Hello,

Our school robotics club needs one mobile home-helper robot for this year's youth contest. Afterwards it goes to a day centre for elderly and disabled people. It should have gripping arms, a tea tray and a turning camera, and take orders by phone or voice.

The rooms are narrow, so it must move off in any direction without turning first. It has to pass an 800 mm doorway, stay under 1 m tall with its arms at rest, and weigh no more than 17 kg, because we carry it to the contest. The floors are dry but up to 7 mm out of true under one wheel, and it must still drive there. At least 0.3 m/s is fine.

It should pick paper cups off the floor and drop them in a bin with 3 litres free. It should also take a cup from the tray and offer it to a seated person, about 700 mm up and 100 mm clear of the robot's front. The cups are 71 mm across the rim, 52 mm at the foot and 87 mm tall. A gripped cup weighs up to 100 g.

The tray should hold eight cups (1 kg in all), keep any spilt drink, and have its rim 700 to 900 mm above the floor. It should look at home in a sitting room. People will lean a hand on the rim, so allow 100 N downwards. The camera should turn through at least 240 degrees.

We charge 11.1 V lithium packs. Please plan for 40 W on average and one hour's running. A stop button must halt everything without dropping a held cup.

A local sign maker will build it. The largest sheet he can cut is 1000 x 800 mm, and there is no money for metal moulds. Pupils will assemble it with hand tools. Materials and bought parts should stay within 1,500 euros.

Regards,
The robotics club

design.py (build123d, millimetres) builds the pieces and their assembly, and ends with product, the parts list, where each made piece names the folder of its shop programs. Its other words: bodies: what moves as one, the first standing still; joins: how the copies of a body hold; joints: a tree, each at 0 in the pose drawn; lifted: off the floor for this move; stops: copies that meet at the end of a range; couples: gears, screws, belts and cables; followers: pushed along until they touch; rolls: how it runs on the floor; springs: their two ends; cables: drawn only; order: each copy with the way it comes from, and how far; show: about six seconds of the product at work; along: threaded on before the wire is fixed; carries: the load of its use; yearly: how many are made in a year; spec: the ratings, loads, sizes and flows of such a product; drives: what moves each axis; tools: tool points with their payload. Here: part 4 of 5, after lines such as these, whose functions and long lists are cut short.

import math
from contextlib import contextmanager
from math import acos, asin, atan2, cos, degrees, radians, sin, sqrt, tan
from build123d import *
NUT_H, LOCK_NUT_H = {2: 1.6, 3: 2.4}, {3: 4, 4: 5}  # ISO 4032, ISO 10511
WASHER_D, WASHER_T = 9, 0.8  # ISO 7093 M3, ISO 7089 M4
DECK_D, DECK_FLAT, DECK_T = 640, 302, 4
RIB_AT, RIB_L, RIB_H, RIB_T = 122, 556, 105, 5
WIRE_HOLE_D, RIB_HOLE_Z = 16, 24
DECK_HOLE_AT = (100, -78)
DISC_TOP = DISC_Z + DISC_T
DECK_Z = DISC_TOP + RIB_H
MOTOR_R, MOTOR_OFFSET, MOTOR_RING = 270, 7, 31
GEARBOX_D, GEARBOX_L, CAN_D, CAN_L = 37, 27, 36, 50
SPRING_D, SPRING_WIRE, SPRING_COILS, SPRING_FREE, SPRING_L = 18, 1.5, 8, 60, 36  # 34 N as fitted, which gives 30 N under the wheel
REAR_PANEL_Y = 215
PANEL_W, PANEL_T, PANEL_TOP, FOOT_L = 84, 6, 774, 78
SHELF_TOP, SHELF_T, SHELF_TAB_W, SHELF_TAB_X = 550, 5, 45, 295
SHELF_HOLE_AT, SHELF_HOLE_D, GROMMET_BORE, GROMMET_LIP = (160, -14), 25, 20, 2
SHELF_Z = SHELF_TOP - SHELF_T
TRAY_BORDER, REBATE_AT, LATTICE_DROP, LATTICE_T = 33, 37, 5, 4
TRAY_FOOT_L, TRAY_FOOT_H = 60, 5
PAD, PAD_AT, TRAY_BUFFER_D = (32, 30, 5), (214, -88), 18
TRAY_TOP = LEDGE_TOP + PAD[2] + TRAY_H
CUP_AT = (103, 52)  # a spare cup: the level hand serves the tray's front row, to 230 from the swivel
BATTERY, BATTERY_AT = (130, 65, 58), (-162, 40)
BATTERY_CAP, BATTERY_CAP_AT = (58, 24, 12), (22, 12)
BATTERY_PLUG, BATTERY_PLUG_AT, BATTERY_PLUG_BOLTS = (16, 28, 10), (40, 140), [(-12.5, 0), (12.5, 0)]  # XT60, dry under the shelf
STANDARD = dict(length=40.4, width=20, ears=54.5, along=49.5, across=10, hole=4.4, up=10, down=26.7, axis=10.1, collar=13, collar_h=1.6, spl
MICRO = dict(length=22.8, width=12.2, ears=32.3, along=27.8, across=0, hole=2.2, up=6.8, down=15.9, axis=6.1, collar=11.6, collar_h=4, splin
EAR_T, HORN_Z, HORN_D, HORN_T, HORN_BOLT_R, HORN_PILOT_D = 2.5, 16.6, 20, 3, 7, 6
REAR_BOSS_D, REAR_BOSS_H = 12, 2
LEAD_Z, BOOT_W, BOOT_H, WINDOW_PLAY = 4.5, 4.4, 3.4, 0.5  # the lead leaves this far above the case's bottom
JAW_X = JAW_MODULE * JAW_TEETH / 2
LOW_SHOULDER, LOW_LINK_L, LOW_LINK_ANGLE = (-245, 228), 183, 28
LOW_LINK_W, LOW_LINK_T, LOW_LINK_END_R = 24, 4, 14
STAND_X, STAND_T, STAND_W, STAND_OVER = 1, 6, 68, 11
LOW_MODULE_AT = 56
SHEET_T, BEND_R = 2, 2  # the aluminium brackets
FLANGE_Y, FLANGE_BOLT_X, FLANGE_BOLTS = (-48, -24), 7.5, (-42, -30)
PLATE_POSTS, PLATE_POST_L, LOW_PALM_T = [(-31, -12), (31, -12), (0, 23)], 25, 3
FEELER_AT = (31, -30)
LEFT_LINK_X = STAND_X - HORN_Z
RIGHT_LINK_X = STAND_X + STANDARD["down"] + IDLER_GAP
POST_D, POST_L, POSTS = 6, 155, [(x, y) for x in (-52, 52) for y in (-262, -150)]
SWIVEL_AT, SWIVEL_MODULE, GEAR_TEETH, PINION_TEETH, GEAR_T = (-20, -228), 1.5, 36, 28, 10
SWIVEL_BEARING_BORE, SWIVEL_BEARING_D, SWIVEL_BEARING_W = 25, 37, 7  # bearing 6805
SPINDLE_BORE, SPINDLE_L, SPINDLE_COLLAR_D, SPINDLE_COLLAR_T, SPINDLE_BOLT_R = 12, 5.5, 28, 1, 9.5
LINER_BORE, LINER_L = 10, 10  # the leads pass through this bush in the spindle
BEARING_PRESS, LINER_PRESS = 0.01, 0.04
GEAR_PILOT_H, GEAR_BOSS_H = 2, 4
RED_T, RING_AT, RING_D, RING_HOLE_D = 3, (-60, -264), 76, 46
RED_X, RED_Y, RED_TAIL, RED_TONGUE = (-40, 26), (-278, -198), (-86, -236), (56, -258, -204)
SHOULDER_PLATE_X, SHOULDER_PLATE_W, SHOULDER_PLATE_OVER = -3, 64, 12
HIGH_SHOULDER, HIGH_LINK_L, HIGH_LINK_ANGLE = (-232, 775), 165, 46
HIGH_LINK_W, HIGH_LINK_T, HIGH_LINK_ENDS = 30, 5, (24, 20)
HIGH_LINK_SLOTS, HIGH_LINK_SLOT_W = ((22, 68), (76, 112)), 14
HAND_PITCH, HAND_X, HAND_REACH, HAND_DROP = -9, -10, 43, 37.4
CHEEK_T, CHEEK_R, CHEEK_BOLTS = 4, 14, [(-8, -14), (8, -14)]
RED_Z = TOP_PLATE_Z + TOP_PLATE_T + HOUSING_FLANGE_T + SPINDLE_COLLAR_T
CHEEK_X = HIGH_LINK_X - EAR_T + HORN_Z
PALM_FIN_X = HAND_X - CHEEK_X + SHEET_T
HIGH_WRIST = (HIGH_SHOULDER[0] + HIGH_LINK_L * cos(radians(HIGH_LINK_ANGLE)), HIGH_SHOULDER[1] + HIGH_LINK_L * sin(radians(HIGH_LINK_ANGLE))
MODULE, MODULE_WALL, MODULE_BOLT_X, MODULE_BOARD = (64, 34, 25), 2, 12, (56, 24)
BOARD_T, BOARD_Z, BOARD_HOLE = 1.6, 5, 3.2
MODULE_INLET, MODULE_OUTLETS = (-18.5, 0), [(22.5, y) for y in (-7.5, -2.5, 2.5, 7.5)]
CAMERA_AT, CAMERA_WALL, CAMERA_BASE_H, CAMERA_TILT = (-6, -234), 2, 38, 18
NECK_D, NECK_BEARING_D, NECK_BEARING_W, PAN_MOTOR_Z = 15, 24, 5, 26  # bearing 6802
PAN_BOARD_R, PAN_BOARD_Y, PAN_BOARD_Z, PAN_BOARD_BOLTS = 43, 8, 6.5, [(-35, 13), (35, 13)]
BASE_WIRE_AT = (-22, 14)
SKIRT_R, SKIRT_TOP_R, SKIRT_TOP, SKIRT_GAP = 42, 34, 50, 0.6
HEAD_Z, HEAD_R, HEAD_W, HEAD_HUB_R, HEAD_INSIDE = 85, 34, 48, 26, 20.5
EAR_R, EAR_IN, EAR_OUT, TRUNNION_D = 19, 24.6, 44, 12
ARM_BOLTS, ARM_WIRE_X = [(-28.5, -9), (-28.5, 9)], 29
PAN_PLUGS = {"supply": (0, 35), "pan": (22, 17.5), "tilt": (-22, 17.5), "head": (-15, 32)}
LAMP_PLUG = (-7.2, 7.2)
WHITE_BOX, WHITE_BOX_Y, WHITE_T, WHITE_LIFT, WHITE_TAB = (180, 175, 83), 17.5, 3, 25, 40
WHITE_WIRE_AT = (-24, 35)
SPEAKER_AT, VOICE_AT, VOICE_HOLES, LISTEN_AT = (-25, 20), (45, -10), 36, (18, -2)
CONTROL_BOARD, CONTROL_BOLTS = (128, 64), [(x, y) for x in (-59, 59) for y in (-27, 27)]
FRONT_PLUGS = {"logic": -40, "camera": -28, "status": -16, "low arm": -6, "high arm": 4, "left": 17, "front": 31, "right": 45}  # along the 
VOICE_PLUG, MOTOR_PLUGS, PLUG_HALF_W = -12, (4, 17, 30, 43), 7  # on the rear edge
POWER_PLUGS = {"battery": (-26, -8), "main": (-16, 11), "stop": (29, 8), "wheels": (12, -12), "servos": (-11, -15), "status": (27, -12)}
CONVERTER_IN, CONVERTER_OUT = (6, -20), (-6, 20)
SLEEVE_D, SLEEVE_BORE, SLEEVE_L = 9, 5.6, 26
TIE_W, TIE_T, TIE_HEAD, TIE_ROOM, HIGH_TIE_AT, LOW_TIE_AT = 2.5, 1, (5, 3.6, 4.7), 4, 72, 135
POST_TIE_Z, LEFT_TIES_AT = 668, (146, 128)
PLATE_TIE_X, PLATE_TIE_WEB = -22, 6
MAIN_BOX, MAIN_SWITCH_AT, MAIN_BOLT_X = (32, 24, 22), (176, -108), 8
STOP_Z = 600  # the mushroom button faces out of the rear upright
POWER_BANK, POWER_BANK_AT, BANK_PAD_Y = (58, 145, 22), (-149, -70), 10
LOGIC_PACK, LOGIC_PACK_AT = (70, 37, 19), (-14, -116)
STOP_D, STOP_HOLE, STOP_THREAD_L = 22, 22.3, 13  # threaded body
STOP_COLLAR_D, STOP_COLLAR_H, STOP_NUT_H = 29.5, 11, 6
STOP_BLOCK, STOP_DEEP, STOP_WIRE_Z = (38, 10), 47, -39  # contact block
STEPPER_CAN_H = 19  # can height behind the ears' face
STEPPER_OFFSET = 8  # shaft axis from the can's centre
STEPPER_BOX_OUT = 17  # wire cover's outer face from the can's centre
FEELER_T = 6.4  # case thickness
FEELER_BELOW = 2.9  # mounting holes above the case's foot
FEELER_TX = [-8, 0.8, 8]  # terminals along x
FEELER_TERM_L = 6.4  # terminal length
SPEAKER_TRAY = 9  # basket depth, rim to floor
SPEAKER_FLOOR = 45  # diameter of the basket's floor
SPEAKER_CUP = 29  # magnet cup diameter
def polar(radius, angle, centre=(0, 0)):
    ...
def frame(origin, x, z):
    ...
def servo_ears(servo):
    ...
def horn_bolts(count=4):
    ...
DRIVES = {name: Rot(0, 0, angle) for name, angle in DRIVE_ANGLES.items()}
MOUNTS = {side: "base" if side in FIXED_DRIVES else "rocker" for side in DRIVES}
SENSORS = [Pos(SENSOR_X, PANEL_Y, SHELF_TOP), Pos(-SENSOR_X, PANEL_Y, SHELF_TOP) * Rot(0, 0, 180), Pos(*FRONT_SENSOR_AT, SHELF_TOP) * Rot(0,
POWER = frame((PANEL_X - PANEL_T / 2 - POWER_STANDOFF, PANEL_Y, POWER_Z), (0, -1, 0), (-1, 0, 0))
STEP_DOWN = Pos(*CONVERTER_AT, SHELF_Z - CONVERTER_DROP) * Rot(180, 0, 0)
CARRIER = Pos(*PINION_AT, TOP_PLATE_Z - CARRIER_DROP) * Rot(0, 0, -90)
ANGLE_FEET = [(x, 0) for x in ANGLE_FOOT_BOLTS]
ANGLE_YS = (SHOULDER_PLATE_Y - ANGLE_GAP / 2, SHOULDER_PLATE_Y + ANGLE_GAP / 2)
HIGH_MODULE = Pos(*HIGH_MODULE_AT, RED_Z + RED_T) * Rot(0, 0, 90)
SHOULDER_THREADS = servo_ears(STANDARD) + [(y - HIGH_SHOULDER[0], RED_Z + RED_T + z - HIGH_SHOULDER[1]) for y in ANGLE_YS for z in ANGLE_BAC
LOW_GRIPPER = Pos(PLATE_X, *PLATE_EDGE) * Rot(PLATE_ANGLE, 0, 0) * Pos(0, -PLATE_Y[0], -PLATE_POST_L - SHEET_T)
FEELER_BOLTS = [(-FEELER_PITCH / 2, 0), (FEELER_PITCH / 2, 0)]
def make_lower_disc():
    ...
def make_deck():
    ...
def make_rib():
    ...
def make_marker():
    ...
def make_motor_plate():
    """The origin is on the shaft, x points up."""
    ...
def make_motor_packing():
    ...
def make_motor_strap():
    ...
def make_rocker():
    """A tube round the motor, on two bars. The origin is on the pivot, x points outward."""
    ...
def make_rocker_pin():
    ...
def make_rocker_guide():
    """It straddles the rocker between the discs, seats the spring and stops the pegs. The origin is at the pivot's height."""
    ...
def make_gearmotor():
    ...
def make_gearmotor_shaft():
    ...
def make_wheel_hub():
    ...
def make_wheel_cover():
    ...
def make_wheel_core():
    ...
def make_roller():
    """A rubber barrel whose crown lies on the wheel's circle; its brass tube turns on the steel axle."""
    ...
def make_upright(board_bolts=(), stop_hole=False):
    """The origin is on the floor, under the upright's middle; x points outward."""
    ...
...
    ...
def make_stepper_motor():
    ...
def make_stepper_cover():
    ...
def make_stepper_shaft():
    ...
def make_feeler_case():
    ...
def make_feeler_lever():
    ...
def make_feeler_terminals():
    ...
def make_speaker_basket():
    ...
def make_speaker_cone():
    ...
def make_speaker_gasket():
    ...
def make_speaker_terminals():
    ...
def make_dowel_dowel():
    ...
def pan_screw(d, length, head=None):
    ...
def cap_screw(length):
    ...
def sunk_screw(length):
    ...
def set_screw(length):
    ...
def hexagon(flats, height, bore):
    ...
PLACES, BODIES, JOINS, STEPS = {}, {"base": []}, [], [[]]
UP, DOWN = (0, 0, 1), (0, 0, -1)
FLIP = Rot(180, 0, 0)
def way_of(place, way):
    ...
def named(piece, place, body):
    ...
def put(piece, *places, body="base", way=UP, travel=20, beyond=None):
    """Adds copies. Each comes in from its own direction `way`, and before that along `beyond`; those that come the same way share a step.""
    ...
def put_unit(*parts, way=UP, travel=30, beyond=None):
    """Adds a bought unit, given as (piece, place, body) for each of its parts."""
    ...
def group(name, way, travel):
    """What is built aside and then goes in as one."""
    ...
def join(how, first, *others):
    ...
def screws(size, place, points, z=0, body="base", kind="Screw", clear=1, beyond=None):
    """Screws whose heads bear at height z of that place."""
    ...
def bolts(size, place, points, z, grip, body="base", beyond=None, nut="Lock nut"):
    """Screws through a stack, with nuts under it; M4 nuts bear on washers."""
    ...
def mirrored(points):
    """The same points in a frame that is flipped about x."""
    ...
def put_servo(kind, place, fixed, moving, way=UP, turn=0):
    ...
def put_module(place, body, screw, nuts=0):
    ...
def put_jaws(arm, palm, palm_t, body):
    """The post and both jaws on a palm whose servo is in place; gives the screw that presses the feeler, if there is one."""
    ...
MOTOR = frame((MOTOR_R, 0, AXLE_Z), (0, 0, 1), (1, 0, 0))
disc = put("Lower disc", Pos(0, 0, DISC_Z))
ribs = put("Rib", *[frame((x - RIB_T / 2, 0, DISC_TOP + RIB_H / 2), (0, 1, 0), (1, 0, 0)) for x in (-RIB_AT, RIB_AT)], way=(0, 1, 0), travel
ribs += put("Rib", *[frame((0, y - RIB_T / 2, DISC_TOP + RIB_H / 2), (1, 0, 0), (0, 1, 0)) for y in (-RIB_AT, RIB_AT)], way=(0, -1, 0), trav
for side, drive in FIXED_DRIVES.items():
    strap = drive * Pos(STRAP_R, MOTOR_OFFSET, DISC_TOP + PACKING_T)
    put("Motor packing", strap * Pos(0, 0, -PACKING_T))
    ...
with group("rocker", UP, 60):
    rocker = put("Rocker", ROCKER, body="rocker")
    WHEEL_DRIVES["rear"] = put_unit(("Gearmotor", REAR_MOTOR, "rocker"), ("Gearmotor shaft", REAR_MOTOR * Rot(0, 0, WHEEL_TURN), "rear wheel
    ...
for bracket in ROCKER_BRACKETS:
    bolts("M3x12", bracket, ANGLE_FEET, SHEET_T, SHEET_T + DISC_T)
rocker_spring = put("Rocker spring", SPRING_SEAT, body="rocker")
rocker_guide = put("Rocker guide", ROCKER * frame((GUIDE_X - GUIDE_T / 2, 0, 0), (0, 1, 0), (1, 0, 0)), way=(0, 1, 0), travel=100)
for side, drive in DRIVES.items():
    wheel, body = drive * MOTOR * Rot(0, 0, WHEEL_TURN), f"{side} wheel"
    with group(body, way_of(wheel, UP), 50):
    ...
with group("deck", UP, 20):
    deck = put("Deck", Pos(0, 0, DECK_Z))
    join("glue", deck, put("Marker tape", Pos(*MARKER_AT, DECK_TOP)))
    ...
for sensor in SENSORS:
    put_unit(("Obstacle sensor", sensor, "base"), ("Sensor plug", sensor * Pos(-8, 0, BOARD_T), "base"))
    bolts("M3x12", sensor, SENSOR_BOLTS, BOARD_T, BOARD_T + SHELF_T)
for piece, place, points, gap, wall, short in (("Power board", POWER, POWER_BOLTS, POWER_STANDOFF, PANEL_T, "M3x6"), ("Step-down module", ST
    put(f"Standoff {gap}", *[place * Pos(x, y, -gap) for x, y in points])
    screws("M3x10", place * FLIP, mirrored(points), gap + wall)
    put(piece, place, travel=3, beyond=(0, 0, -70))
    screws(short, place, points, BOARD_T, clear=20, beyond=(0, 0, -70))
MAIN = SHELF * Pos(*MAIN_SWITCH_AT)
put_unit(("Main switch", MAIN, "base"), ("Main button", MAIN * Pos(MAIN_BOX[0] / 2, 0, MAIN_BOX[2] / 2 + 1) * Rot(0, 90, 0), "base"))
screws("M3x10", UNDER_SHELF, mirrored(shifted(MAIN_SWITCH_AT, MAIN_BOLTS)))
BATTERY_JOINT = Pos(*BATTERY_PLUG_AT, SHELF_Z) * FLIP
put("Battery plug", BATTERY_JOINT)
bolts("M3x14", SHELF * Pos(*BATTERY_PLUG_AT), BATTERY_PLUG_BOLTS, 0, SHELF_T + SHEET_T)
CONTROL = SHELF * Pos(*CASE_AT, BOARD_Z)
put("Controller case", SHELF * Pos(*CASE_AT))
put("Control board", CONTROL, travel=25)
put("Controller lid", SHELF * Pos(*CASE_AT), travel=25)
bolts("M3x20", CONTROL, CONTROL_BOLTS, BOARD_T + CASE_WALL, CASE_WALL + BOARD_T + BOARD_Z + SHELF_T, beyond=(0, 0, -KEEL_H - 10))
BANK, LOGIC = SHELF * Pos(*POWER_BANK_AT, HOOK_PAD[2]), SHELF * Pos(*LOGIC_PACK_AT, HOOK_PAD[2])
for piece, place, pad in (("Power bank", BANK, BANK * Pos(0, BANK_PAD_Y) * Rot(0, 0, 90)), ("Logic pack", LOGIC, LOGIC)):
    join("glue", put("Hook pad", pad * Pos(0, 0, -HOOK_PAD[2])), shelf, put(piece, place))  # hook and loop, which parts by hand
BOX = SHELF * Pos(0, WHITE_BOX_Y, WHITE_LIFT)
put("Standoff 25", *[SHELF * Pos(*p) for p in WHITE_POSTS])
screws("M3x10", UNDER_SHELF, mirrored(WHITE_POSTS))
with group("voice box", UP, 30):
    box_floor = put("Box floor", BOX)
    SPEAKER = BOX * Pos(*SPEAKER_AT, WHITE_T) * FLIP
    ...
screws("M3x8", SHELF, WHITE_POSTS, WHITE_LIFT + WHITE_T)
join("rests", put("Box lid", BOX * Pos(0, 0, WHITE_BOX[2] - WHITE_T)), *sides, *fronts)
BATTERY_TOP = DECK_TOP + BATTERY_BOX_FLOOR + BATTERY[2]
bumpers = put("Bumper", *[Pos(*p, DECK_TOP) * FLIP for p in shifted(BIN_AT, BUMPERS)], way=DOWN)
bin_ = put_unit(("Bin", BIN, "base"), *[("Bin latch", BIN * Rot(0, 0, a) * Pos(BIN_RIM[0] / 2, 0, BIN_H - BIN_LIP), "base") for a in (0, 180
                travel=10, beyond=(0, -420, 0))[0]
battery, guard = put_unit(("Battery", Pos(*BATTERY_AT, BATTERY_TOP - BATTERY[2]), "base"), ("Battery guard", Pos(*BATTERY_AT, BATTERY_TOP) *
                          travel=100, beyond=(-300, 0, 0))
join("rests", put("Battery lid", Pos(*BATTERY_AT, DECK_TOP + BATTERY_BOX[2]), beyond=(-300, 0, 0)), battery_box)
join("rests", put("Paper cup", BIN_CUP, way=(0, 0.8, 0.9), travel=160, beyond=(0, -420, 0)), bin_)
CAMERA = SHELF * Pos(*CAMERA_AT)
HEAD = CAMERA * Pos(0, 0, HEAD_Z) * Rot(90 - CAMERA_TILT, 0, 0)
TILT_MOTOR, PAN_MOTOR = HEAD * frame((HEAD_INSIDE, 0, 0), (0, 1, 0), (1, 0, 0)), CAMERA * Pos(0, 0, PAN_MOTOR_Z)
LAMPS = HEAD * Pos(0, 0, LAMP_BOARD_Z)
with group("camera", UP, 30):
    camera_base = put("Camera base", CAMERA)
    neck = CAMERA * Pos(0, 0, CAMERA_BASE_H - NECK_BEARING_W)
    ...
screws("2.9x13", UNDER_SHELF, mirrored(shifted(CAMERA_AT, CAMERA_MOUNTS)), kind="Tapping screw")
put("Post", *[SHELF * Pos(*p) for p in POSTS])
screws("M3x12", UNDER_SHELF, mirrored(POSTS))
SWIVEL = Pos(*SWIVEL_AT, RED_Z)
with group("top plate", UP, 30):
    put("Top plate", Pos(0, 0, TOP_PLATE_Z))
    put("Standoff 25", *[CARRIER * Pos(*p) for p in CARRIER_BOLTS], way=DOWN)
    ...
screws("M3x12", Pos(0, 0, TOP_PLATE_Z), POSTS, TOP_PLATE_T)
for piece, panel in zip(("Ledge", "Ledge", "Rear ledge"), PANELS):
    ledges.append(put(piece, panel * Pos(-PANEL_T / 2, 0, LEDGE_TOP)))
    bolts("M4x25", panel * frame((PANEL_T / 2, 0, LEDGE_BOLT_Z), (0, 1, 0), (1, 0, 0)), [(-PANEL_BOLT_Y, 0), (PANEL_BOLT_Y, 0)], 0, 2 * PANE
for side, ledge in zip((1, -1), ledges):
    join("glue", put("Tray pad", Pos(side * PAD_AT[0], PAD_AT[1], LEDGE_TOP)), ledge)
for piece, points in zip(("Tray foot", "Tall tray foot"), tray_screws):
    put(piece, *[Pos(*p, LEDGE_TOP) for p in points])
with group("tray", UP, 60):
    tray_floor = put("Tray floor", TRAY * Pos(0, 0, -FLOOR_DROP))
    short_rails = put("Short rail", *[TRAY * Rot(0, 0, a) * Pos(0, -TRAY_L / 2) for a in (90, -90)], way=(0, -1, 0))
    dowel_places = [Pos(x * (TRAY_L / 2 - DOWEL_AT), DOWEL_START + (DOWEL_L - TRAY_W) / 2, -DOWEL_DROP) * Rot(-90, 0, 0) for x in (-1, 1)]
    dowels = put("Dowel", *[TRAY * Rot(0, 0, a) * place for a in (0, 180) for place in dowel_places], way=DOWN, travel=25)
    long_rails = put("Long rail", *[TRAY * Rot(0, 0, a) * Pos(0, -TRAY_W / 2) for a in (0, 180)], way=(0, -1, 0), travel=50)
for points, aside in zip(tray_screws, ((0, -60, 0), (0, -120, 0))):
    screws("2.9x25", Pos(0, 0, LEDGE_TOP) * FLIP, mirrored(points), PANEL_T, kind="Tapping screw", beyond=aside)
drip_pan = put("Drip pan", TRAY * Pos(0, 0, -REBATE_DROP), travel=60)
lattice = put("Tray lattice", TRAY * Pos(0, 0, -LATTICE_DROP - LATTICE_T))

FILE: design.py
for dowel, long_rail, short_rail in zip(dowels, (0, 0, 1, 1), (1, 0, 0, 1)):
    join("glue", dowel, long_rails[long_rail], short_rails[short_rail])
join("rests", put("Paper cup", Pos(*CUP_AT, TRAY_TOP - LATTICE_DROP)), lattice)

# ---- Stop button
STOP = frame((0, REAR_PANEL_Y + PANEL_T / 2, STOP_Z), (1, 0, 0), (0, 1, 0))
put_unit(("Stop switch", STOP, "base"), ("Stop button", STOP, "base"))
put("Stop nut", STOP * Pos(0, 0, -PANEL_T - STOP_NUT_H), way=DOWN, travel=10)
put("Stop contacts", STOP, way=DOWN, travel=10)

# ---- High arm: shoulder, link and hand
SHOULDER = frame((SHOULDER_PLATE_X, *HIGH_SHOULDER), (0, 1, 0), (1, 0, 0))
HIGH_LINK = SHOULDER * Pos(0, 0, HORN_Z) * Rot(0, 0, HIGH_LINK_ANGLE)
WRIST = HIGH_LINK * Pos(HIGH_LINK_L, 0, -EAR_T)
CHEEK = frame((CHEEK_X, *HIGH_WRIST), (0, 1, 0), (1, 0, 0)) * Rot(0, 0, HAND_PITCH)
HIGH_GRIPPER = Pos(HAND_X, *HIGH_WRIST) * Rot(HAND_PITCH, 0, 0) * Pos(0, HAND_REACH, -HAND_DROP) * Rot(0, 180, 0)
GRIP_SERVO = Pos(JAW_X, 0, 0) * Rot(0, 0, 180)
angles = [Pos(SHOULDER_PLATE_X, y, RED_Z + RED_T) for y in ANGLE_YS]
put_module(HIGH_MODULE, "swivel", "M3x10")
with group("shoulder stand", UP, 30):
    put("Shoulder plate", SHOULDER, body="swivel")
    put("Angle bracket", *angles, body="swivel", way=(1, 0, 0))
    screws("M3x5", SHOULDER, SHOULDER_THREADS[4:], SHEET_T, "swivel")
for angle in angles:
    screws("M3x5", angle, ANGLE_FEET, SHEET_T, "swivel")
HIGH_SHOULDER_DRIVE = put_servo("High shoulder servo", SHOULDER, "swivel", "high link", way=(0, 1, 0), turn=HIGH_LINK_ANGLE)
screws("M3x6", SHOULDER, servo_ears(STANDARD), EAR_T, "swivel")
with group("high link", (1, 0, 0), 8):
    put("High link", HIGH_LINK, body="high link")
    WRIST_DRIVE = put_servo("Hand servo", WRIST, "high link", "hand", way=DOWN, turn=HAND_PITCH - HIGH_LINK_ANGLE)
    bolts("M3x14", WRIST * FLIP, servo_ears(STANDARD), 0, EAR_T + HIGH_LINK_T, "high link")
screws("M3x8", HIGH_LINK, horn_bolts(), HIGH_LINK_T, "high link")
with group("hand", (1, 0, 0), 120):
    put("High palm", HIGH_GRIPPER, body="hand")
    put("Hand cheek", CHEEK, body="hand", way=(0, 1, 0), travel=30)
    bolts("M3x12", HIGH_GRIPPER * frame((PALM_FIN_X - SHEET_T, 0, 0), (0, 1, 0), (-1, 0, 0)), mirrored(CHEEK_BOLTS), CHEEK_T, SHEET_T + CHEEK_T, "hand")
    HIGH_GRIP_DRIVE = put_servo("Hand servo", HIGH_GRIPPER * GRIP_SERVO, "hand", "high driven jaw")
    bolts("M3x10", HIGH_GRIPPER * GRIP_SERVO, servo_ears(STANDARD), EAR_T, EAR_T + SHEET_T, "hand")
    put_jaws("High", HIGH_GRIPPER, SHEET_T, "hand")
screws("M3x8", CHEEK, horn_bolts(), CHEEK_T, "hand")

# ---- Low arm
STAND = frame((STAND_X, *LOW_SHOULDER), (0, 1, 0), (1, 0, 0))
LOW_SERVO = STAND * FLIP
RIGHT_LINK = frame((RIGHT_LINK_X, *LOW_SHOULDER), (0, 1, 0), (1, 0, 0)) * Rot(0, 0, LOW_LINK_ANGLE)
LEFT_LINK = RIGHT_LINK * Pos(LOW_LINK_L, 0, LEFT_LINK_X - RIGHT_LINK_X) * Rot(0, 180, 0)
ELBOW = FOREARM_PLANE.location * Pos(0, 0, SHEET_T)
LOW_MODULE = RIGHT_LINK * Pos(LOW_MODULE_AT, 0, LOW_LINK_T) * Rot(0, 0, 180)
idlers = [servo * Pos(0, 0, -STANDARD["down"] - REAR_BOSS_H) * FLIP for servo in (LOW_SERVO, ELBOW)]
join("glue", low_foot, put("Low stand", STAND, way=(0, 1, 0)))
LOW_SHOULDER_DRIVE = put_servo("Low shoulder servo", LOW_SERVO, "base", "low link", way=(0, -1, 0), turn=-LOW_LINK_ANGLE)
bolts("M3x14", LOW_SERVO, servo_ears(STANDARD), EAR_T, EAR_T + STAND_T)
put("Low link", LEFT_LINK, body="low link")
screws("M3x8", LEFT_LINK * Pos(LOW_LINK_L, 0), horn_bolts(), LOW_LINK_T, "low link")
put("Link spacer", LEFT_LINK * Pos(LOW_LINK_L / 2, 0, 0) * FLIP, body="low link")
screws("M3x12", LEFT_LINK, [(LOW_LINK_L / 2, 0)], LOW_LINK_T, "low link")
with group("forearm", (1, 0, 0), 10):
    put("Forearm", FOREARM_PLANE.location, body="forearm")
    ELBOW_DRIVE = put_servo("Elbow servo", ELBOW, "forearm", "low link", turn=LOW_LINK_ANGLE)
    bolts("M3x10", ELBOW, servo_ears(STANDARD), EAR_T, EAR_T + SHEET_T, "forearm")
    put("Gripper plate", LOW_GRIPPER * Pos(0, 0, PLATE_POST_L), body="forearm")
    bolts("M3x10", LOW_GRIPPER, [(FLANGE_BOLT_X, y) for y in FLANGE_BOLTS], PLATE_POST_L + SHEET_T, 2 * SHEET_T, "forearm")
    with group("low gripper", way_of(LOW_GRIPPER, DOWN), 20):
        put("Low palm", LOW_GRIPPER, body="forearm")
        LOW_GRIP_DRIVE = put_servo("Micro servo", LOW_GRIPPER * GRIP_SERVO, "forearm", "low driven jaw", way=(0, -1, 0))
        bolts("M2x8", LOW_GRIPPER * GRIP_SERVO * FLIP, servo_ears(MICRO), LOW_PALM_T, EAR_T + LOW_PALM_T, "forearm", way_of(LOW_GRIPPER, (0, 30, 0)), "Nut")
        FEELER = LOW_GRIPPER * Pos(*FEELER_AT)
        put_unit(("Feeler case", FEELER, "forearm"), ("Feeler lever", FEELER, "feeler lever"), ("Feeler terminals", FEELER, "forearm"))
        bolts("M2x12", FEELER, FEELER_BOLTS, FEELER_T, FEELER_T + LOW_PALM_T, "forearm", nut="Nut")
        STRIKER = put_jaws("Low", LOW_GRIPPER, LOW_PALM_T, "forearm")
        put("Standoff 25", *[LOW_GRIPPER * Pos(*p) for p in PLATE_POSTS], body="forearm")
        screws("M3x8", LOW_GRIPPER * FLIP, mirrored(PLATE_POSTS), LOW_PALM_T, "forearm")
    screws("M3x8", LOW_GRIPPER, PLATE_POSTS, PLATE_POST_L + SHEET_T, "forearm")
    put("Idler pin", idlers[1], body="forearm")
put("Idler pin", idlers[0])
with group("right link", (1, 0, 0), 20):
    put("Low link", RIGHT_LINK, body="low link")
    hood = put_module(LOW_MODULE, "low link", "M3x14", LOW_LINK_T)
    join("glue", hood, put("Marker tape", LOW_MODULE * frame((-16, -MODULE[1] / 2, MODULE[2] / 2), (0, 0, 1), (0, -1, 0)), body="low link"))
screws("M3x8", RIGHT_LINK * Pos(LOW_LINK_L, 0), horn_bolts(), LOW_LINK_T, "low link")
screws("M3x12", RIGHT_LINK, [(LOW_LINK_L / 2, 0)], LOW_LINK_T, "low link")
for idler, body in zip(idlers, ("base", "forearm")):
    put("Large washer", idler * Pos(0, 0, IDLER_L), body=body, travel=3)
    screws("M3x14", idler, [(0, 0)], IDLER_L + WASHER_T, body)

# ================================================================ Cables
# Rails
#   11.1 V, 19.3 A at most: 25 A battery, power board (20 A fuse, 35 A main relay), then the step-down module (10.5 A) and, behind the 35 A stop relay, the wheel bridges (8.8 A)
#   6 V, 20 A: step-down module to both arm modules in 1.5 mm2; all seven servos stalled take 17.5 A. It stays on through a stop, so that the arms hold
#   logic, 0.5 A: the wheels' 11.1 V or, during a stop, the 7.4 V logic pack, each through a 0.75 A fuse and a diode on the control board, to the Nano, the Wi-Fi module
#     and the voice module; the Nano makes 5 V for the sensors
#   5 V, 2 A: power bank, through the control board, to the camera's pan board
# Loads and inputs
#   wheel motors: 2.2 A stalled, a 12 A MOSFET bridge and a 3 A fuse each on the control board; the Nano reads each current and stops a wheel that stalls for a second;
#     a red and a yellow wire each
#   low shoulder, elbow and grip (3, 2.5 and 1.5 A stalled): low module, a 20 milliohm shunt, a 3.5 A fuse against shorts and a brown, a red and a yellow 0.34 mm2 wire each
#   feeler switch: reports that the low jaws are open, by pulling a channel of the low module to ground through 220 ohm
#   high shoulder (3 A), swivel, wrist and grip (2.5 A each): high module, sensed, fused and wired alike
#   arm modules: one 2-core supply lead and one data lead each; those of the high module and the swivel servo's lead only twist, in the hollow spindle.
#     An axis that takes over 70% of its stall current for 0.3 s is backed off until it takes half, and reported; each servo's heat is summed from its current,
#     and the arm parks when that runs high. Jaws close only until they take 40%, which also tells that they hold something
#   obstacle sensors: control board inputs, one 3-core lead each
#   pan and tilt steppers: eight MOSFETs on the pan board, five wires each; lens module: four wires through the yoke, and two on to the lamp board.
#     The head's wires are threaded with their crimped contacts bare, and the plug housings are pushed on after
# phone, both over Wi-Fi; the wheels stop when its commands cease.
#     The Nano works out where each hand would go, and refuses what would meet frame, tray, front wheel or floor: from 0 to 110 the low shoulder moves only with the elbow
#     folded past 65, and until the swivel is past 90 the high shoulder stays above 0. At 10.5 V it ends driving, and at 10 V it parks both arms, before the battery cuts out at 9
#   main switch: in the main relay's coil, one 2-core lead. Once it is off, the Nano holds that relay by the status lead until both arms are parked; logic pack and camera
#     go off with the relay. After a stop the arms can't park: the voice module calls for someone to hold them, and the Nano lets the relay go a minute later
#   stop button: in the stop relay's coil, two wires. It cuts the wheels' supply and, by the status lead and three MOSFETs, the camera's 5 V and both arms' data lines: arms and jaws freeze
#     and keep their load. Nothing moves again until a new start command
CABLES = []
WRAP, RED_WIRE, YELLOW_WIRE, BROWN_WIRE, BLUE_WIRE, BLACK_WIRE = "#a99aa6 plastic", "#b8303c plastic", "#d8a820 plastic", "#5a3424 plastic", "#24457c plastic", "black rubber"
SERVO_WIRES, STEPPER_WIRES = (BROWN_WIRE, RED_WIRE, YELLOW_WIRE), (BLUE_WIRE, BROWN_WIRE, RED_WIRE, BLACK_WIRE, YELLOW_WIRE)
BUS_WIRES, WIRE_D, THIN_WIRE_D = (BLACK_WIRE, RED_WIRE, BLUE_WIRE, YELLOW_WIRE), 1.2, 0.8


def end(place, at, way=UP):
    """A cable's end on a placed piece, and the direction in which the cable leaves it."""
    return (place * Pos(*at)).position, Vector(way_of(place, way)).normalized()


def plug(board, at, height=7):
    return end(board, (*at, BOARD_T + height))


def side_plug(x, side=-1):
    """A plug in the control board's front edge, or in its rear edge."""
    return end(CONTROL, (x, side * CONTROL_BOARD[1] / 2, BOARD_T + 3.5), (0, side, 0))


def servo_lead(place, servo=STANDARD):
    return end(place, (servo["axis"] + servo["boot"], 0, LEAD_Z - servo["down"]), (1, 0, 0))


def inlet(module, side):
    return end(module, (MODULE_INLET[0] - 9, 4 * side, BOARD_Z + BOARD_T + 5), (-1, 0, 0))


def outlet(module, number, pin=0):
    return plug(module * Pos(-2.54 * pin, 0, BOARD_Z), MODULE_OUTLETS[number], 8)


def taped(colour, at, along, body="base"):
    """Winds tape round a lead, and gives the lead's way into it and out of it."""
    place = Plane(at, z_dir=along).location
    STEPS[-1].append({"put": [named(f"{colour} sleeve", place, body)], "in_place": "wound"})
    return [end(place, (0, 0, z)) for z in (-SLEEVE_L / 2, SLEEVE_L / 2)]


def strand(route, offset):
    """The way of one wire in a bundle, so far (across, across) from the bundle's middle."""
    stops = [item if len(item) == 2 else (Vector(item), None) for item in route]
    side = Vector(0, 1, 0) if stops[0][1] and abs(stops[0][1].X) > 0.9 else Vector(1, 0, 0)
    for k, (point, way) in enumerate(stops):
        heading = way or (stops[min(k + 1, len(stops) - 1)][0] - stops[max(k - 1, 0)][0]).normalized()
        side = (side - heading * side.dot(heading)).normalized()
        yield point + side * offset[0] + heading.cross(side) * offset[1], heading


def lead(diameter, finish, *route):
    """route: two ends and the points between them; a body's name applies to all that follows it."""
    body, stops = "base", []
    for item in route:
        if isinstance(item, str):
            body = item
        else:
            stops.append((body, *(item if len(item) == 2 else (Vector(item), None))))
    through = []
    for k, (body, point, way) in enumerate(stops):
        if way is None:
            before, after = point - stops[k - 1][1], stops[k + 1][1] - point
            way = (before.normalized() * after.length + after.normalized() * before.length).normalized()
        elif k == len(stops) - 1:
            way = -way
        through.append([body, [round(v, 2) for v in point], [round(v, 3) + 0.0 for v in way]])
    CABLES.append({"d": diameter, "finish": finish, "through": through})


def wires(diameter, colours, offsets, route):
    for colour, offset in zip(colours, offsets):
        way = strand([item for item in route if not isinstance(item, str)], offset)
        lead(diameter, colour, *[item if isinstance(item, str) else next(way) if len(item) == 2 else tuple(next(way)[0]) for item in route])


def ribbon(colours, *route):
    """Wires side by side."""
    wires(WIRE_D, colours, [((k - (len(colours) - 1) / 2) * WIRE_D, 0) for k in range(len(colours))], route)


def bundle(colours, *route):
    """Thin wires in a ring."""
    wires(THIN_WIRE_D, colours, [polar(0.9 * THIN_WIRE_D, 360 / len(colours) * k) for k in range(len(colours))], route)


def tied(piece, link, place, body):
    """Draws a cable tie round a link or a post."""
    tie = named(piece, place, body)
    STEPS[-1].append({"put": [tie], "in_place": "tied"})
    join("tie", tie, link)
    return place


def under_tie(tie, z):
    """A lead's way through a tie, toward the link's root."""
    return end(tie, (0, 0, z), (-1, 0, 0))


def through(point, way):
    """A point that a cable passes in a set direction: a hole or a channel."""
    return Vector(point), Vector(way).normalized()


def within(place, *points):
    return [tuple((place * Pos(*p)).position) for p in points]


def shelf_hole(angle, way=UP):
    return through((*polar(5.5, angle, SHELF_HOLE_AT), SHELF_Z + SHELF_T / 2), way)


def up_the_spindle(x, y):
    """A lead's way through gear, spindle and ring plate, so far off the swivel's axis."""
    low, high = within(SWIVEL, (x, y, -SWIVEL_BEARING_W - GEAR_BOSS_H - GEAR_T + 2), (x, y, RED_T + 1))
    return through(low, UP), "swivel", through(high, UP)


# ---- Battery, switches and wheel motors
guard_place = Pos(*BATTERY_AT, BATTERY_TOP) * Pos(*BATTERY_CAP_AT)
lead(5, BLUE_WIRE, end(guard_place, (-20, BATTERY_CAP[1] / 2, 6), (0, 1, 0)), (-160, 92, 219), (-142, 132, 206), (-84, 172, 250),
     (-28, 190, 340), (0, 192, 420), (26, 196, 500), (38, 182, 532), end(BATTERY_JOINT, (0, -BATTERY_PLUG[1] / 2, BATTERY_PLUG[2] / 2), (0, -1, 0)))
lead(5, WRAP, end(BATTERY_JOINT, (0, BATTERY_PLUG[1] / 2, BATTERY_PLUG[2] / 2), (0, 1, 0)), (58, 88, 530), (120, 30, 492), (176, -18, 480), (204, -44, 494), plug(POWER, POWER_PLUGS["battery"], 10))
lead(5, RED_WIRE, plug(POWER, POWER_PLUGS["main"], 10), (205, -50, 518), (192, -28, 519), (174, -16, 526), shelf_hole(0), (174, -16, 574), (194, -38, 578), (192, -66, 568),
     end(MAIN, (0, MAIN_BOX[1] / 2, MAIN_BOX[2] / 2), (0, 1, 0)))
stop_way = [(208, -104, 508), (208, -74, 470), (168, 0, 466), (110, 124, 486), (84, 184, 530), (66, 184, 574)]
for side, last in ((1, [(40, 180, 597)]), (-1, [(20, 178, 578), (-22, 178, 578), (-34, 179, 591)])):
    lead(1.6, RED_WIRE, plug(POWER, (POWER_PLUGS["stop"][0], POWER_PLUGS["stop"][1] + 4 * side), 10), *[(x + side, y, z + side) for x, y, z in stop_way], *last,
         end(STOP, (side * STOP_BLOCK[0] / 2, 0, STOP_WIRE_Z), (side, 0, 0)))
lead(5, RED_WIRE, plug(POWER, POWER_PLUGS["servos"], 10), (206, -63, 491), (192, -50, 496), (193, -28, 503), (184, -30, 511), end(STEP_DOWN, (CONVERTER_IN[0], CONVERTER_IN[1] - 4, 7), (0, -1, 0)))
lead(5, WRAP, plug(POWER, POWER_PLUGS["wheels"], 10), (198, -78, 483), (166, -38, 490), shelf_hole(270), (166, -26, 573), (182, -42, 571), (174, -55, 561),
     end(CONTROL, (CONTROL_BOARD[0] / 2, 0, BOARD_T + 3), (1, 0, 0)))
lead(3, RED_WIRE, plug(POWER, POWER_PLUGS["status"], 6), (206, -100, 494), (180, -70, 498), (160, -34, 505), shelf_hole(205), (152, -24, 578), (138, -58, 590), (110, -94, 590),
     (82, -118, 578), (63, -112, 565), side_plug(FRONT_PLUGS["status"]))
motor_bundle = [(60, -30, 62), (94, -66, 105), through((*DECK_HOLE_AT, DECK_Z + DECK_T / 2), UP), (125, -72, 185), (168, -35, 190), (178, 50, 185), (155, 145, 190), (60, 180, 235),
                (18, 195, 330), (18, 192, 430), (70, 130, 495), (140, 25, 500), shelf_hole(130), (148, -4, 576), (134, 4, 574)]
turns = {"front": (10, -45, 56), "right": (62, 14, 58), "rear": (15, 25, 56), "left": (0, -5, 56)}

for k, ((side, place), socket) in enumerate(zip(DRIVES.items(), MOTOR_PLUGS)):
    for pole, colour in ((-1, RED_WIRE), (1, YELLOW_WIRE)):
        rib_hole = through(within(place, (RIB_AT, 0, DISC_TOP + RIB_HOLE_Z + 2 * pole))[0], way_of(place, (-1, 0, 0)))
        lead(1.6, colour, MOUNTS[side], end(place * MOTOR, (12 * pole, -MOTOR_OFFSET, -GEARBOX_L - CAN_L - 6), DOWN), "base", rib_hole, tuple(Vector(turns[side]) + (0, 0, pole)),
             *strand(motor_bundle, polar(2.1, 90 * k + 22.5 * pole)), *within(CONTROL, (socket + 6 + pole, 54 - 2 * k - pole, 7)), side_plug(socket + 2 * pole, 1))

# ---- Logic, voice and sensors
lead(3, RED_WIRE, end(LOGIC, (LOGIC_PACK[0] / 2, 0, 10), (1, 0, 0)), side_plug(FRONT_PLUGS["logic"]))
voice = BOX * Pos(*VOICE_AT, WHITE_T + 3)
ribbon(BUS_WIRES, plug(voice, (12, 0), 0), (66, 0, 604), through(within(BOX, (WHITE_BOX[0] / 2, *WHITE_WIRE_AT))[0], (1, 0, 0)), (115, -4, 620), (128, -8, 602), (112, -10, 576),
       (88, -8, 569), (68, -9, 565), side_plug(VOICE_PLUG, 1))
for pole, colour in ((-1, RED_WIRE), (1, BLACK_WIRE)):
    lead(1.2, colour, end(SPEAKER, (pole * SPEAKER_CUP / 10, -(SPEAKER_FLOOR + SPEAKER_CUP) / 4, -SPEAKER_TRAY - 1.3), DOWN), (-8, 52 + pole, 605), (22, 15 + pole, 603),
         plug(voice, (-11, 1.25 * pole - 10), 0))
sensor_ends = [plug(sensor, (-8, 0), 8) for sensor in SENSORS]
tape = taped("Red", (120, -130, 560), (0.1, 1, 0))
lead(4, WRAP, sensor_ends[0], (270, -92, 584), (260, -132, 574), (232, -160, 552), (174, -200, 543), (128, -224, 548), (98, -222, 558), (94, -190, 562), (113, -162, 562),
     *tape, side_plug(FRONT_PLUGS["right"]))
tape = taped("Black", (-228, -134, 570), (1, -0.5, -1))
lead(4, WRAP, sensor_ends[1], (-273, -90, 582), (-258, -122, 590), *tape,
     (-212, -152, 538), (-188, -174, 518), (-158, -204, 528), (-138, -204, 553), (-118, -188, 557), (-85, -150, 555), (-52, -141, 555), (20, -141, 555), (66, -138, 555),
     (89, -120, 557), side_plug(FRONT_PLUGS["left"]))
tape = taped("Red", (44, -329, 557), (0.5, 0, -0.87))  # beside the shelf's nose, so that no lead stands ahead of the sensor
lead(4, WRAP, sensor_ends[2], (-4, -322, 578), (16, -326, 586), *tape,
     (68, -314, 532), (90, -274, 555), (84, -205, 555), (102, -156, 555), (107, -120, 558), side_plug(FRONT_PLUGS["front"]))

# ---- Camera
tape = taped("Black", (-236, -174, 512), (-0.3, -0.4, -1))
lead(3, BLACK_WIRE, end(BANK, (0, POWER_BANK[1] / 2, POWER_BANK[2] / 2), (0, 1, 0)), (-168, 24, 566), (-205, 12, 576), (-215, -30, 582), (-208, -90, 582), (-204, -135, 578), (-226, -166, 546),
     *tape, (-243, -192, 470), (-207, -202, 450), (-155, -207, 485), (-142, -217, 538), (-112, -207, 564), (-70, -176, 561), (-30, -156, 556), (10, -150, 560), (36, -136, 562), (45, -112, 561),
     side_plug(FRONT_PLUGS["camera"] - 2))
lead(3, BLACK_WIRE, side_plug(FRONT_PLUGS["camera"] + 2), (51, -112, 563), (44, -138, 566), (26, -156, 566), (2, -168, 565), end(PAN_BOARD, (0, PAN_BOARD_R - 1, BOARD_T + 6), (0, 1, 0)))
cover_end = (0, -STEPPER_OFFSET - STEPPER_BOX_OUT, 4 - STEPPER_CAN_H)
ribbon(STEPPER_WIRES, end(PAN_MOTOR, cover_end, (0, -1, 0)), *within(CAMERA, (8, -33, 14), (22, -28, 19), (30, -8, 22), (26, 9, 24)),
       plug(PAN_BOARD, PAN_PLUGS["pan"], 6))
ends = {"tilt": end(TILT_MOTOR, (0, cover_end[1] + 2, 1 - STEPPER_CAN_H), DOWN), "head": end(LAMPS, (-6, 0, -10), DOWN)}
inside = {"tilt": [(-11, 1.2, -8), (-7, 0.5, -19)], "head": [(-11, -1.2, 0)]}
for name, colours, side in (("tilt", STEPPER_WIRES, 1.1), ("head", BUS_WIRES, -1.1)):
    coil = [(*polar(21 + side, a), 43) for a in (90, 30, -30, -90, -140)]
    bundle(colours, plug(PAN_BOARD, PAN_PLUGS[name], 6), through(within(CAMERA, (BASE_WIRE_AT[0], BASE_WIRE_AT[1] - side, CAMERA_BASE_H - 2))[0], UP), *within(CAMERA, *coil[:2]),
           "camera yoke", *within(CAMERA, *coil[2:]), *[through(p, UP) for p in within(CAMERA, (-ARM_WIRE_X, side, SKIRT_TOP - 1), (-ARM_WIRE_X, side, HEAD_Z - 16))],
           *within(CAMERA, (-32, side, HEAD_Z - 6)), through(within(CAMERA, (-EAR_IN, side, HEAD_Z))[0], (1, 0, 0)), "camera head", *within(HEAD, *inside[name]), ends[name])
ribbon((RED_WIRE, BLACK_WIRE), "camera head", end(LAMPS, (-11, -4, -9.2), (-1, 0, 0)), *within(LAMPS, (-16, 0, -8), (-13, 5, -6)), end(LAMPS, (*LAMP_PLUG, 0), DOWN))

# ---- High arm
servo_supply = [end(STEP_DOWN, (CONVERTER_OUT[0] + x, CONVERTER_OUT[1] + 4, 7), (0, 1, 0)) for x in (-2.5, 2.5)]
post_tie = tied("Post tie", "Post-3", Pos(*POSTS[2], POST_TIE_Z) * Rot(0, 0, -90), "base")
tape, inner_tape = taped("Red", (52, -271, 646), (0, 0.05, 1)), taped("Red", (19, -247, 681), (-1, 0.5, -0.15))
lead(5, WRAP, servo_supply[1], *taped("Red", (156, -150, 520), (-0.4, -0.9, 0.17)), (128, -212, 534), (108, -254, 547), (96, -232, 576), (90, -204, 620), (86, -202, 668), (84, -222, 690), (82, -243, 666),
     (80, -242, 604), (72, -258, 576), (56, -273, 600), *tape, end(post_tie, (POST_D, 0, 0)), (46, -267, 686), *inner_tape, (-6, -234, 679), *up_the_spindle(2.4, -0.4),
     (-18, -244, 738), (-20, -268, 730), (-4, -284, 723), (24, -288, 724), (38, -278, 728), inlet(HIGH_MODULE, 1))
tape = taped("Red", (68, -276, 678), (0.3, -0.2, 1))
lead(4, WRAP, side_plug(FRONT_PLUGS["high arm"]), (80, -122, 564), (77, -160, 570), (74, -182, 600), (76, -186, 665), (68, -203, 694), (62, -220, 665), (62, -218, 600),
     (63, -230, 560), (66, -248, 590), (62, -266, 642), *tape, (62, -284, 702), (40, -280, 695), (12, -262, 683), (-12, -242, 679), *up_the_spindle(-1.6, -2.5),
     (-25, -245, 734), (-26, -270, 729), (-6, -290, 722), (28, -294, 723), (46, -281, 728), inlet(HIGH_MODULE, -1))
ribbon(SERVO_WIRES, servo_lead(CARRIER), (-20, -202, 662), (-21, -213, 673), (-21, -222, 682), *up_the_spindle(-1, 3), (-20, -215, 729), (-6, -203, 723), (16, -203, 721), (30, -191, 726),
       (48, -193, 752), outlet(HIGH_MODULE, 0))
tie = tied("Plate tie", "Ring plate-1", Pos(PLATE_TIE_X, RED_Y[0] + PLATE_TIE_WEB / 2, RED_Z) * Rot(0, 0, 180), "swivel")
ribbon(SERVO_WIRES, "swivel", servo_lead(SHOULDER), (-36, -211, 772), (-54, -226, 760), (-44, -222, 736), (-60, -232, 723), (-58, -258, 721), (-42, -273, 720),
       under_tie(tie, RED_T + TIE_ROOM / 2), (-11, -264, 721), (-10, -238, 723), (-12, -212, 725), (-3, -203, 727), (16, -204, 725), (30, -192, 732), (44, -196, 756), outlet(HIGH_MODULE, 1))
slot = within(HIGH_LINK, (sum(HIGH_LINK_SLOTS[1]) / 2, 0, HIGH_LINK_T / 2))[0]
tie = tied("High tie", "High link-1", HIGH_LINK * Pos(HIGH_TIE_AT, 0), "high link")
tape = taped("Black", (39, -190, 785), (-0.1, -0.65, -0.75), "swivel")
ribbon(SERVO_WIRES, "high link", servo_lead(WRIST), (-22, -101, 909), (-45, -108, 889), (-34, -125, 865), (-5, -156, 846), through(slot, (1, -0.2, -0.2)), (24, -173, 836),
       under_tie(tie, HIGH_LINK_T + TIE_ROOM / 2), (30, -190, 818), (44, -184, 824), "swivel", (46, -170, 810), *tape, (42, -214, 766), (56, -216, 774), (64, -198, 768), (48, -200, 757), outlet(HIGH_MODULE, 2))
ribbon(SERVO_WIRES, "hand", servo_lead(HIGH_GRIPPER * GRIP_SERVO), (-6, -81, 871), (-10, -105, 863), (-32, -115, 865), (-56, -113, 887), (-65, -130, 875), "high link", (-40, -145, 855),
       (-10, -158, 842), (6, -171, 837), under_tie(tie, -TIE_ROOM / 2), (3, -195, 812), (-20, -198, 808), (-40, -214, 796), "swivel", (-50, -228, 780), (-50, -208, 766), (-30, -199, 744),
       (-6, -202, 732), (16, -206, 730), (29, -193, 740), (36, -198, 758), outlet(HIGH_MODULE, 3))

# ---- Low arm
tape = taped("Red", (122, -200, 226), (-0.6, 0.2, 0.8))
mouth, outward = inlet(LOW_MODULE, -1)
boot = taped("Black", mouth + outward * (SLEEVE_L / 2 + 6), -outward, "low link")
lead(5, WRAP, servo_supply[0], (160, -118, 510), (172, -132, 492), (203, -130, 460), (234, -132, 392), (235, -142, 298), (225, -170, 224), (180, -200, 200), (146, -206, 202),
     *tape, "low link", (98, -174, 264), (88, -144, 284), (64, -132, 291), *boot, inlet(LOW_MODULE, -1))
lead(4, WRAP, side_plug(FRONT_PLUGS["low arm"]), (71, -108, 566), (88, -114, 584), (116, -92, 596), (146, -58, 596), (160, -22, 586), shelf_hole(60, DOWN), (185, -8, 505), (222, -14, 470), (246, -14, 400),
     (250, -14, 315), (238, -35, 258), (233, -110, 238), (214, -175, 208), (169, -210, 194), (117, -208, 200), (90, -190, 222), "low link", (76, -160, 255), (62, -143, 270), inlet(LOW_MODULE, 1))
ribbon(SERVO_WIRES, servo_lead(LOW_SERVO), (24, -220, 216), (38, -218, 200), (65, -226, 198), (92, -222, 212), "low link", (84, -220, 238), outlet(LOW_MODULE, 3))
ties = [tied("Low tie", "Low link-1", RIGHT_LINK * Pos(at, 0, LEFT_LINK_X - RIGHT_LINK_X - LOW_LINK_T), "low link") for at in LEFT_TIES_AT]
ribbon(SERVO_WIRES, "forearm", servo_lead(ELBOW), (-8, -61, 310), (-12.5, -64, 296), "low link", (-13, -84, 292), (-13, -102, 300), *[under_tie(tie, LOW_LINK_T + TIE_ROOM / 2) for tie in ties],
       (-11, -146, 274), (-4, -146, 240), (25, -160, 212), (70, -185, 208), (94, -205, 226), (80, -213, 243), outlet(LOW_MODULE, 2))
grip_way = within(LOW_GRIPPER, (4, -10, -12), (16, -40, -14))
tie = tied("Low tie", "Low link-2", RIGHT_LINK * Pos(LOW_TIE_AT, 0), "low link")
tape = taped("Red", (77, -82, 303), (-0.5, -0.7, -0.5), "low link")
slack = [(80, -58, 322), *tape, (52, -108, 296), under_tie(tie, LOW_LINK_T + TIE_ROOM / 2), (46, -142, 276), (58, -152, 246), (88, -198, 208), (128, -244, 186), (150, -222, 200), (120, -212, 244)]
for k, colour in enumerate(SERVO_WIRES):
    start = strand([servo_lead(LOW_GRIPPER * GRIP_SERVO, MICRO), *grip_way], ((k - 1) * WIRE_D, 0))
    lead(WIRE_D, colour, "forearm", next(start), *[tuple(point) for point, _ in start], "low link", *strand(slack, polar(WIRE_D, 72 * k)), outlet(LOW_MODULE, 0, k - 1))
for k, colour in enumerate((BLACK_WIRE, YELLOW_WIRE)):
    terminal = end(FEELER, (FEELER_TX[k], -FEELER_BELOW - FEELER_TERM_L, FEELER_T / 2), (0, -1, 0))
    lead(WIRE_D, colour, "forearm", terminal, *within(FEELER, (FEELER_TX[k] + 5, -20 + 2 * k, 3), (20, -24 + 2 * k, 0)), "low link", *strand(slack, polar(WIRE_D, 72 * (k + 3))),
         outlet(LOW_MODULE, 1, 2 * k - 1))


def copies(piece, shape):
    return [shape.moved(place) for place in PLACES[piece]]


if __name__ == "__main__":
    assembly = Compound(children=[
        *copies("Lower disc", make_lower_disc()),  # Lower disc
        *copies("Rib", make_rib()),  # Rib
        *copies("Motor packing", make_motor_packing()),  # Motor packing
        *copies("Motor plate", make_motor_plate()),  # Motor plate
        *copies("Gearmotor", make_gearmotor()),  # Gearmotor
        *copies("Gearmotor shaft", make_gearmotor_shaft()),  # Gearmotor shaft
        *copies("Motor strap", make_motor_strap()),  # Motor strap
        *copies("Rocker", make_rocker()),  # Rocker
        *copies("Rocker pin", make_rocker_pin()),  # Rocker pin
        *copies("Rocker spring", ring(SPRING_D - 2 * SPRING_WIRE, SPRING_D, SPRING_L)),  # Rocker spring
        *copies("Rocker guide", make_rocker_guide()),  # Rocker guide
        *copies("Deck", make_deck()),  # Deck
        *copies("Marker tape", make_marker()),  # Marker tape
        *copies("Wheel hub", make_wheel_hub()),  # Wheel hub
        *copies("Wheel cover", make_wheel_cover()),  # Wheel cover
        *copies("Roller", make_roller()),  # Roller
        *copies("Wheel core", make_wheel_core()),  # Wheel core
        *copies("Shelf", make_shelf()),  # Shelf
        *copies("Grommet", make_grommet()),  # Grommet
        *copies("Keel", make_keel()),  # Keel
        *copies("Cross rib", make_cross_rib()),  # Cross rib
        *copies("Right upright", make_right_upright()),  # Right upright
        *copies("Upright", make_upright()),  # Upright
        *copies("Rear upright", make_rear_upright()),  # Rear upright
        *copies("Upright strip", make_upright_strip()),  # Upright strip
        *copies("Obstacle sensor", make_sensor()),  # Obstacle sensor
        *copies("Sensor plug", make_sensor_plug()),  # Sensor plug
        *copies("Power board", make_power_board()),  # Power board
        *copies("Step-down module", make_converter()),  # Step-down module
        *copies("Stop switch", make_stop_switch()),  # Stop switch
        *copies("Stop button", make_stop_button()),  # Stop button
        *copies("Stop nut", ring(STOP_D, STOP_COLLAR_D, STOP_NUT_H)),  # Stop nut
        *copies("Stop contacts", make_stop_contacts()),  # Stop contacts
        *copies("Main switch", make_main_switch()),  # Main switch
        *copies("Main button", make_main_button()),  # Main button
        *copies("Controller case", make_controller_case()),  # Controller case
        *copies("Control board", make_control_board()),  # Control board
        *copies("Controller lid", make_controller_lid()),  # Controller lid
        *copies("Hook pad", make_hook_pad()),  # Hook pad
        *copies("Power bank", make_power_bank()),  # Power bank
        *copies("Logic pack", make_logic_pack()),  # Logic pack
        *copies("Box floor", make_box_floor()),  # Box floor
        *copies("Speaker gasket", make_speaker_gasket()),  # Speaker gasket
        *copies("Speaker basket", make_speaker_basket()),  # Speaker basket
        *copies("Speaker cone", make_speaker_cone()),  # Speaker cone
        *copies("Speaker terminals", make_speaker_terminals()),  # Speaker terminals
        *copies("Voice module", make_voice_module()),  # Voice module
        *copies("Box side", make_box_side()),  # Box side
        *copies("Box front", make_box_front()),  # Box front
        *copies("Box lid", make_box_lid()),  # Box lid
        *copies("Bumper", make_bumper()),  # Bumper
        *copies("Bin", make_bin()),  # Bin
        *copies("Bin latch", make_bin_latch()),  # Bin latch
        *copies("Battery", make_battery()),  # Battery
        *copies("Battery guard", make_battery_cap()),  # Battery guard
        *copies("Battery box", make_battery_box()),  # Battery box
        *copies("Battery lid", make_battery_lid()),  # Battery lid
        *copies("Battery plug", make_battery_plug()),  # Battery plug
        *copies("Paper cup", make_cup()),  # Paper cup
        *copies("Camera base", make_camera_base()),  # Camera base
        *copies("Neck bearing outer", ring(18.1, NECK_BEARING_D, NECK_BEARING_W)),  # Neck bearing outer
        *copies("Neck bearing inner", ring(NECK_D, 17.9, NECK_BEARING_W)),  # Neck bearing inner
        *copies("Head front", make_head_front()),  # Head front
        *copies("Lamp face", make_lamp_face()),  # Lamp face
        *copies("Lamp board", make_lamp_board()),  # Lamp board
        *copies("Lens module", make_lens_module()),  # Lens module
        *copies("Head back", make_head_back()),  # Head back
        *copies("Stepper", make_stepper_motor()),  # Stepper
        *copies("Stepper shaft", make_stepper_shaft()),  # Stepper shaft
        *copies("Stepper cover", make_stepper_cover()),  # Stepper cover
        *copies("Camera yoke", make_camera_yoke()),  # Camera yoke
        *copies("Camera arm", make_camera_arm()),  # Camera arm
        *copies("Camera bottom", make_camera_bottom()),  # Camera bottom
        *copies("Pan board", make_pan_board()),  # Pan board
        *copies("Post", make_post()),  # Post
        *copies("Top plate", make_top_plate()),  # Top plate
        *copies("Swivel housing", make_swivel_housing()),  # Swivel housing
        *copies("Swivel bearing outer", ring(29, SWIVEL_BEARING_D, SWIVEL_BEARING_W)),  # Swivel bearing outer
        *copies("Swivel bearing inner", ring(SWIVEL_BEARING_BORE, 28.8, SWIVEL_BEARING_W)),  # Swivel bearing inner
        *copies("Swivel gear", make_swivel_gear()),  # Swivel gear
        *copies("Swivel spindle", make_swivel_spindle()),  # Swivel spindle
        *copies("Spindle liner", ring(LINER_BORE, SPINDLE_BORE + LINER_PRESS, LINER_L)),  # Spindle liner
        *copies("Ring plate", make_ring_plate()),  # Ring plate
        *copies("Servo carrier", make_servo_carrier()),  # Servo carrier
        *copies("Swivel servo case", servo_case(STANDARD)),  # Swivel servo case
        *copies("Swivel servo output", servo_output(STANDARD)),  # Swivel servo output
        *copies("Swivel pinion", make_swivel_pinion()),  # Swivel pinion
        *copies("Ledge", make_ledge()),  # Ledge
        *copies("Rear ledge", make_rear_ledge()),  # Rear ledge
        *copies("Tray pad", make_tray_pad()),  # Tray pad
        *copies("Tray foot", ring(3.2, TRAY_BUFFER_D, PAD[2])),  # Tray foot
        *copies("Tall tray foot", ring(3.2, TRAY_BUFFER_D, PAD[2] + TRAY_FOOT_H)),  # Tall tray foot
        *copies("Tray floor", make_tray_floor()),  # Tray floor

        *copies("Short rail", make_short_rail()),  # Short rail
        *copies("Dowel", make_dowel_dowel()),  # Dowel
        *copies("Long rail", make_long_rail()),  # Long rail
        *copies("Drip pan", make_drip_pan()),  # Drip pan
        *copies("Tray lattice", make_tray_lattice()),  # Tray lattice
        *copies("Module floor", make_module_floor()),  # Module floor
        *copies("Servo board", make_servo_board()),  # Servo board
        *copies("Module hood", make_module_hood()),  # Module hood
        *copies("Shoulder plate", make_shoulder_plate()),  # Shoulder plate
        *copies("Angle bracket", make_angle_bracket()),  # Angle bracket
        *copies("High shoulder servo case", servo_case(STANDARD)),  # High shoulder servo case
        *copies("High shoulder servo output", servo_output(STANDARD)),  # High shoulder servo output
        *copies("High link", make_high_link()),  # High link
        *copies("Hand servo case", servo_case(STANDARD)),  # Hand servo case
        *copies("Hand servo output", servo_output(STANDARD)),  # Hand servo output
        *copies("High palm", make_high_palm()),  # High palm
        *copies("Hand cheek", make_hand_cheek()),  # Hand cheek
        *copies("Jaw post", make_jaw_post()),  # Jaw post
        *copies("High driven jaw", make_high_driven_jaw()),  # High driven jaw
        *copies("Jaw pad", make_jaw_pad()),  # Jaw pad
        *copies("High idler jaw", make_high_idler_jaw()),  # High idler jaw
        *copies("Low foot", make_low_foot()),  # Low foot
        *copies("Low stand", make_low_stand()),  # Low stand
        *copies("Low shoulder servo case", servo_case(STANDARD, rear_pivot=True)),  # Low shoulder servo case
        *copies("Low shoulder servo output", servo_output(STANDARD)),  # Low shoulder servo output
        *copies("Low link", make_low_link()),  # Low link
        *copies("Link spacer", make_link_spacer()),  # Link spacer
        *copies("Forearm", make_forearm()),  # Forearm
        *copies("Elbow servo case", servo_case(STANDARD, rear_pivot=True)),  # Elbow servo case
        *copies("Elbow servo output", servo_output(STANDARD)),  # Elbow servo output
        *copies("Gripper plate", make_gripper_plate()),  # Gripper plate
        *copies("Low palm", make_low_palm()),  # Low palm
        *copies("Micro servo case", servo_case(MICRO)),  # Micro servo case
        *copies("Micro servo output", servo_output(MICRO)),  # Micro servo output
        *copies("Feeler case", make_feeler_case()),  # Feeler case
        *copies("Feeler lever", make_feeler_lever()),  # Feeler lever
        *copies("Feeler terminals", make_feeler_terminals()),  # Feeler terminals
        *copies("Low driven jaw", make_low_driven_jaw()),  # Low driven jaw
        *copies("Low idler jaw", make_low_idler_jaw()),  # Low idler jaw
        *copies("Idler pin", make_idler_pin()),  # Idler pin
        *copies("Black sleeve", make_sleeve()),  # Black sleeve
        *copies("Red sleeve", make_sleeve()),  # Red sleeve
        *copies("High tie", make_high_tie()),  # High tie
        *copies("Low tie", make_low_tie()),  # Low tie
        *copies("Plate tie", make_plate_tie()),  # Plate tie
        *copies("Post tie", make_post_tie()),  # Post tie
        *copies("Cap screw M4x35", cap_screw(35)),  # Cap screw M4x35
        *copies("Countersunk screw M3x8", sunk_screw(8)),  # Countersunk screw M3x8
        *copies("Large washer", ring(3.2, WASHER_D, WASHER_T)),  # Large washer
        *copies("Lock nut M3", hexagon(5.5, LOCK_NUT_H[3], 3)),  # Lock nut M3
        *copies("Lock nut M4", hexagon(7, LOCK_NUT_H[4], 4)),  # Lock nut M4
        *copies("Nut M2", hexagon(4, NUT_H[2], 2)),  # Nut M2
        *copies("Nut M3", hexagon(5.5, NUT_H[3], 3)),  # Nut M3
        *copies("Screw M2x12", pan_screw(2, 12)),  # Screw M2x12
        *copies("Screw M2x6", pan_screw(2, 6)),  # Screw M2x6
        *copies("Screw M2x8", pan_screw(2, 8)),  # Screw M2x8
        *copies("Screw M3x10", pan_screw(3, 10)),  # Screw M3x10
        *copies("Screw M3x12", pan_screw(3, 12)),  # Screw M3x12
        *copies("Screw M3x14", pan_screw(3, 14)),  # Screw M3x14
        *copies("Screw M3x16", pan_screw(3, 16)),  # Screw M3x16
        *copies("Screw M3x20", pan_screw(3, 20)),  # Screw M3x20
        *copies("Screw M3x5", pan_screw(3, 5)),  # Screw M3x5
        *copies("Screw M3x6", pan_screw(3, 6)),  # Screw M3x6
        *copies("Screw M3x8", pan_screw(3, 8)),  # Screw M3x8
        *copies("Screw M4x20", pan_screw(4, 20)),  # Screw M4x20
        *copies("Screw M4x25", pan_screw(4, 25)),  # Screw M4x25
        *copies("Set screw M4x6", set_screw(6)),  # Set screw M4x6
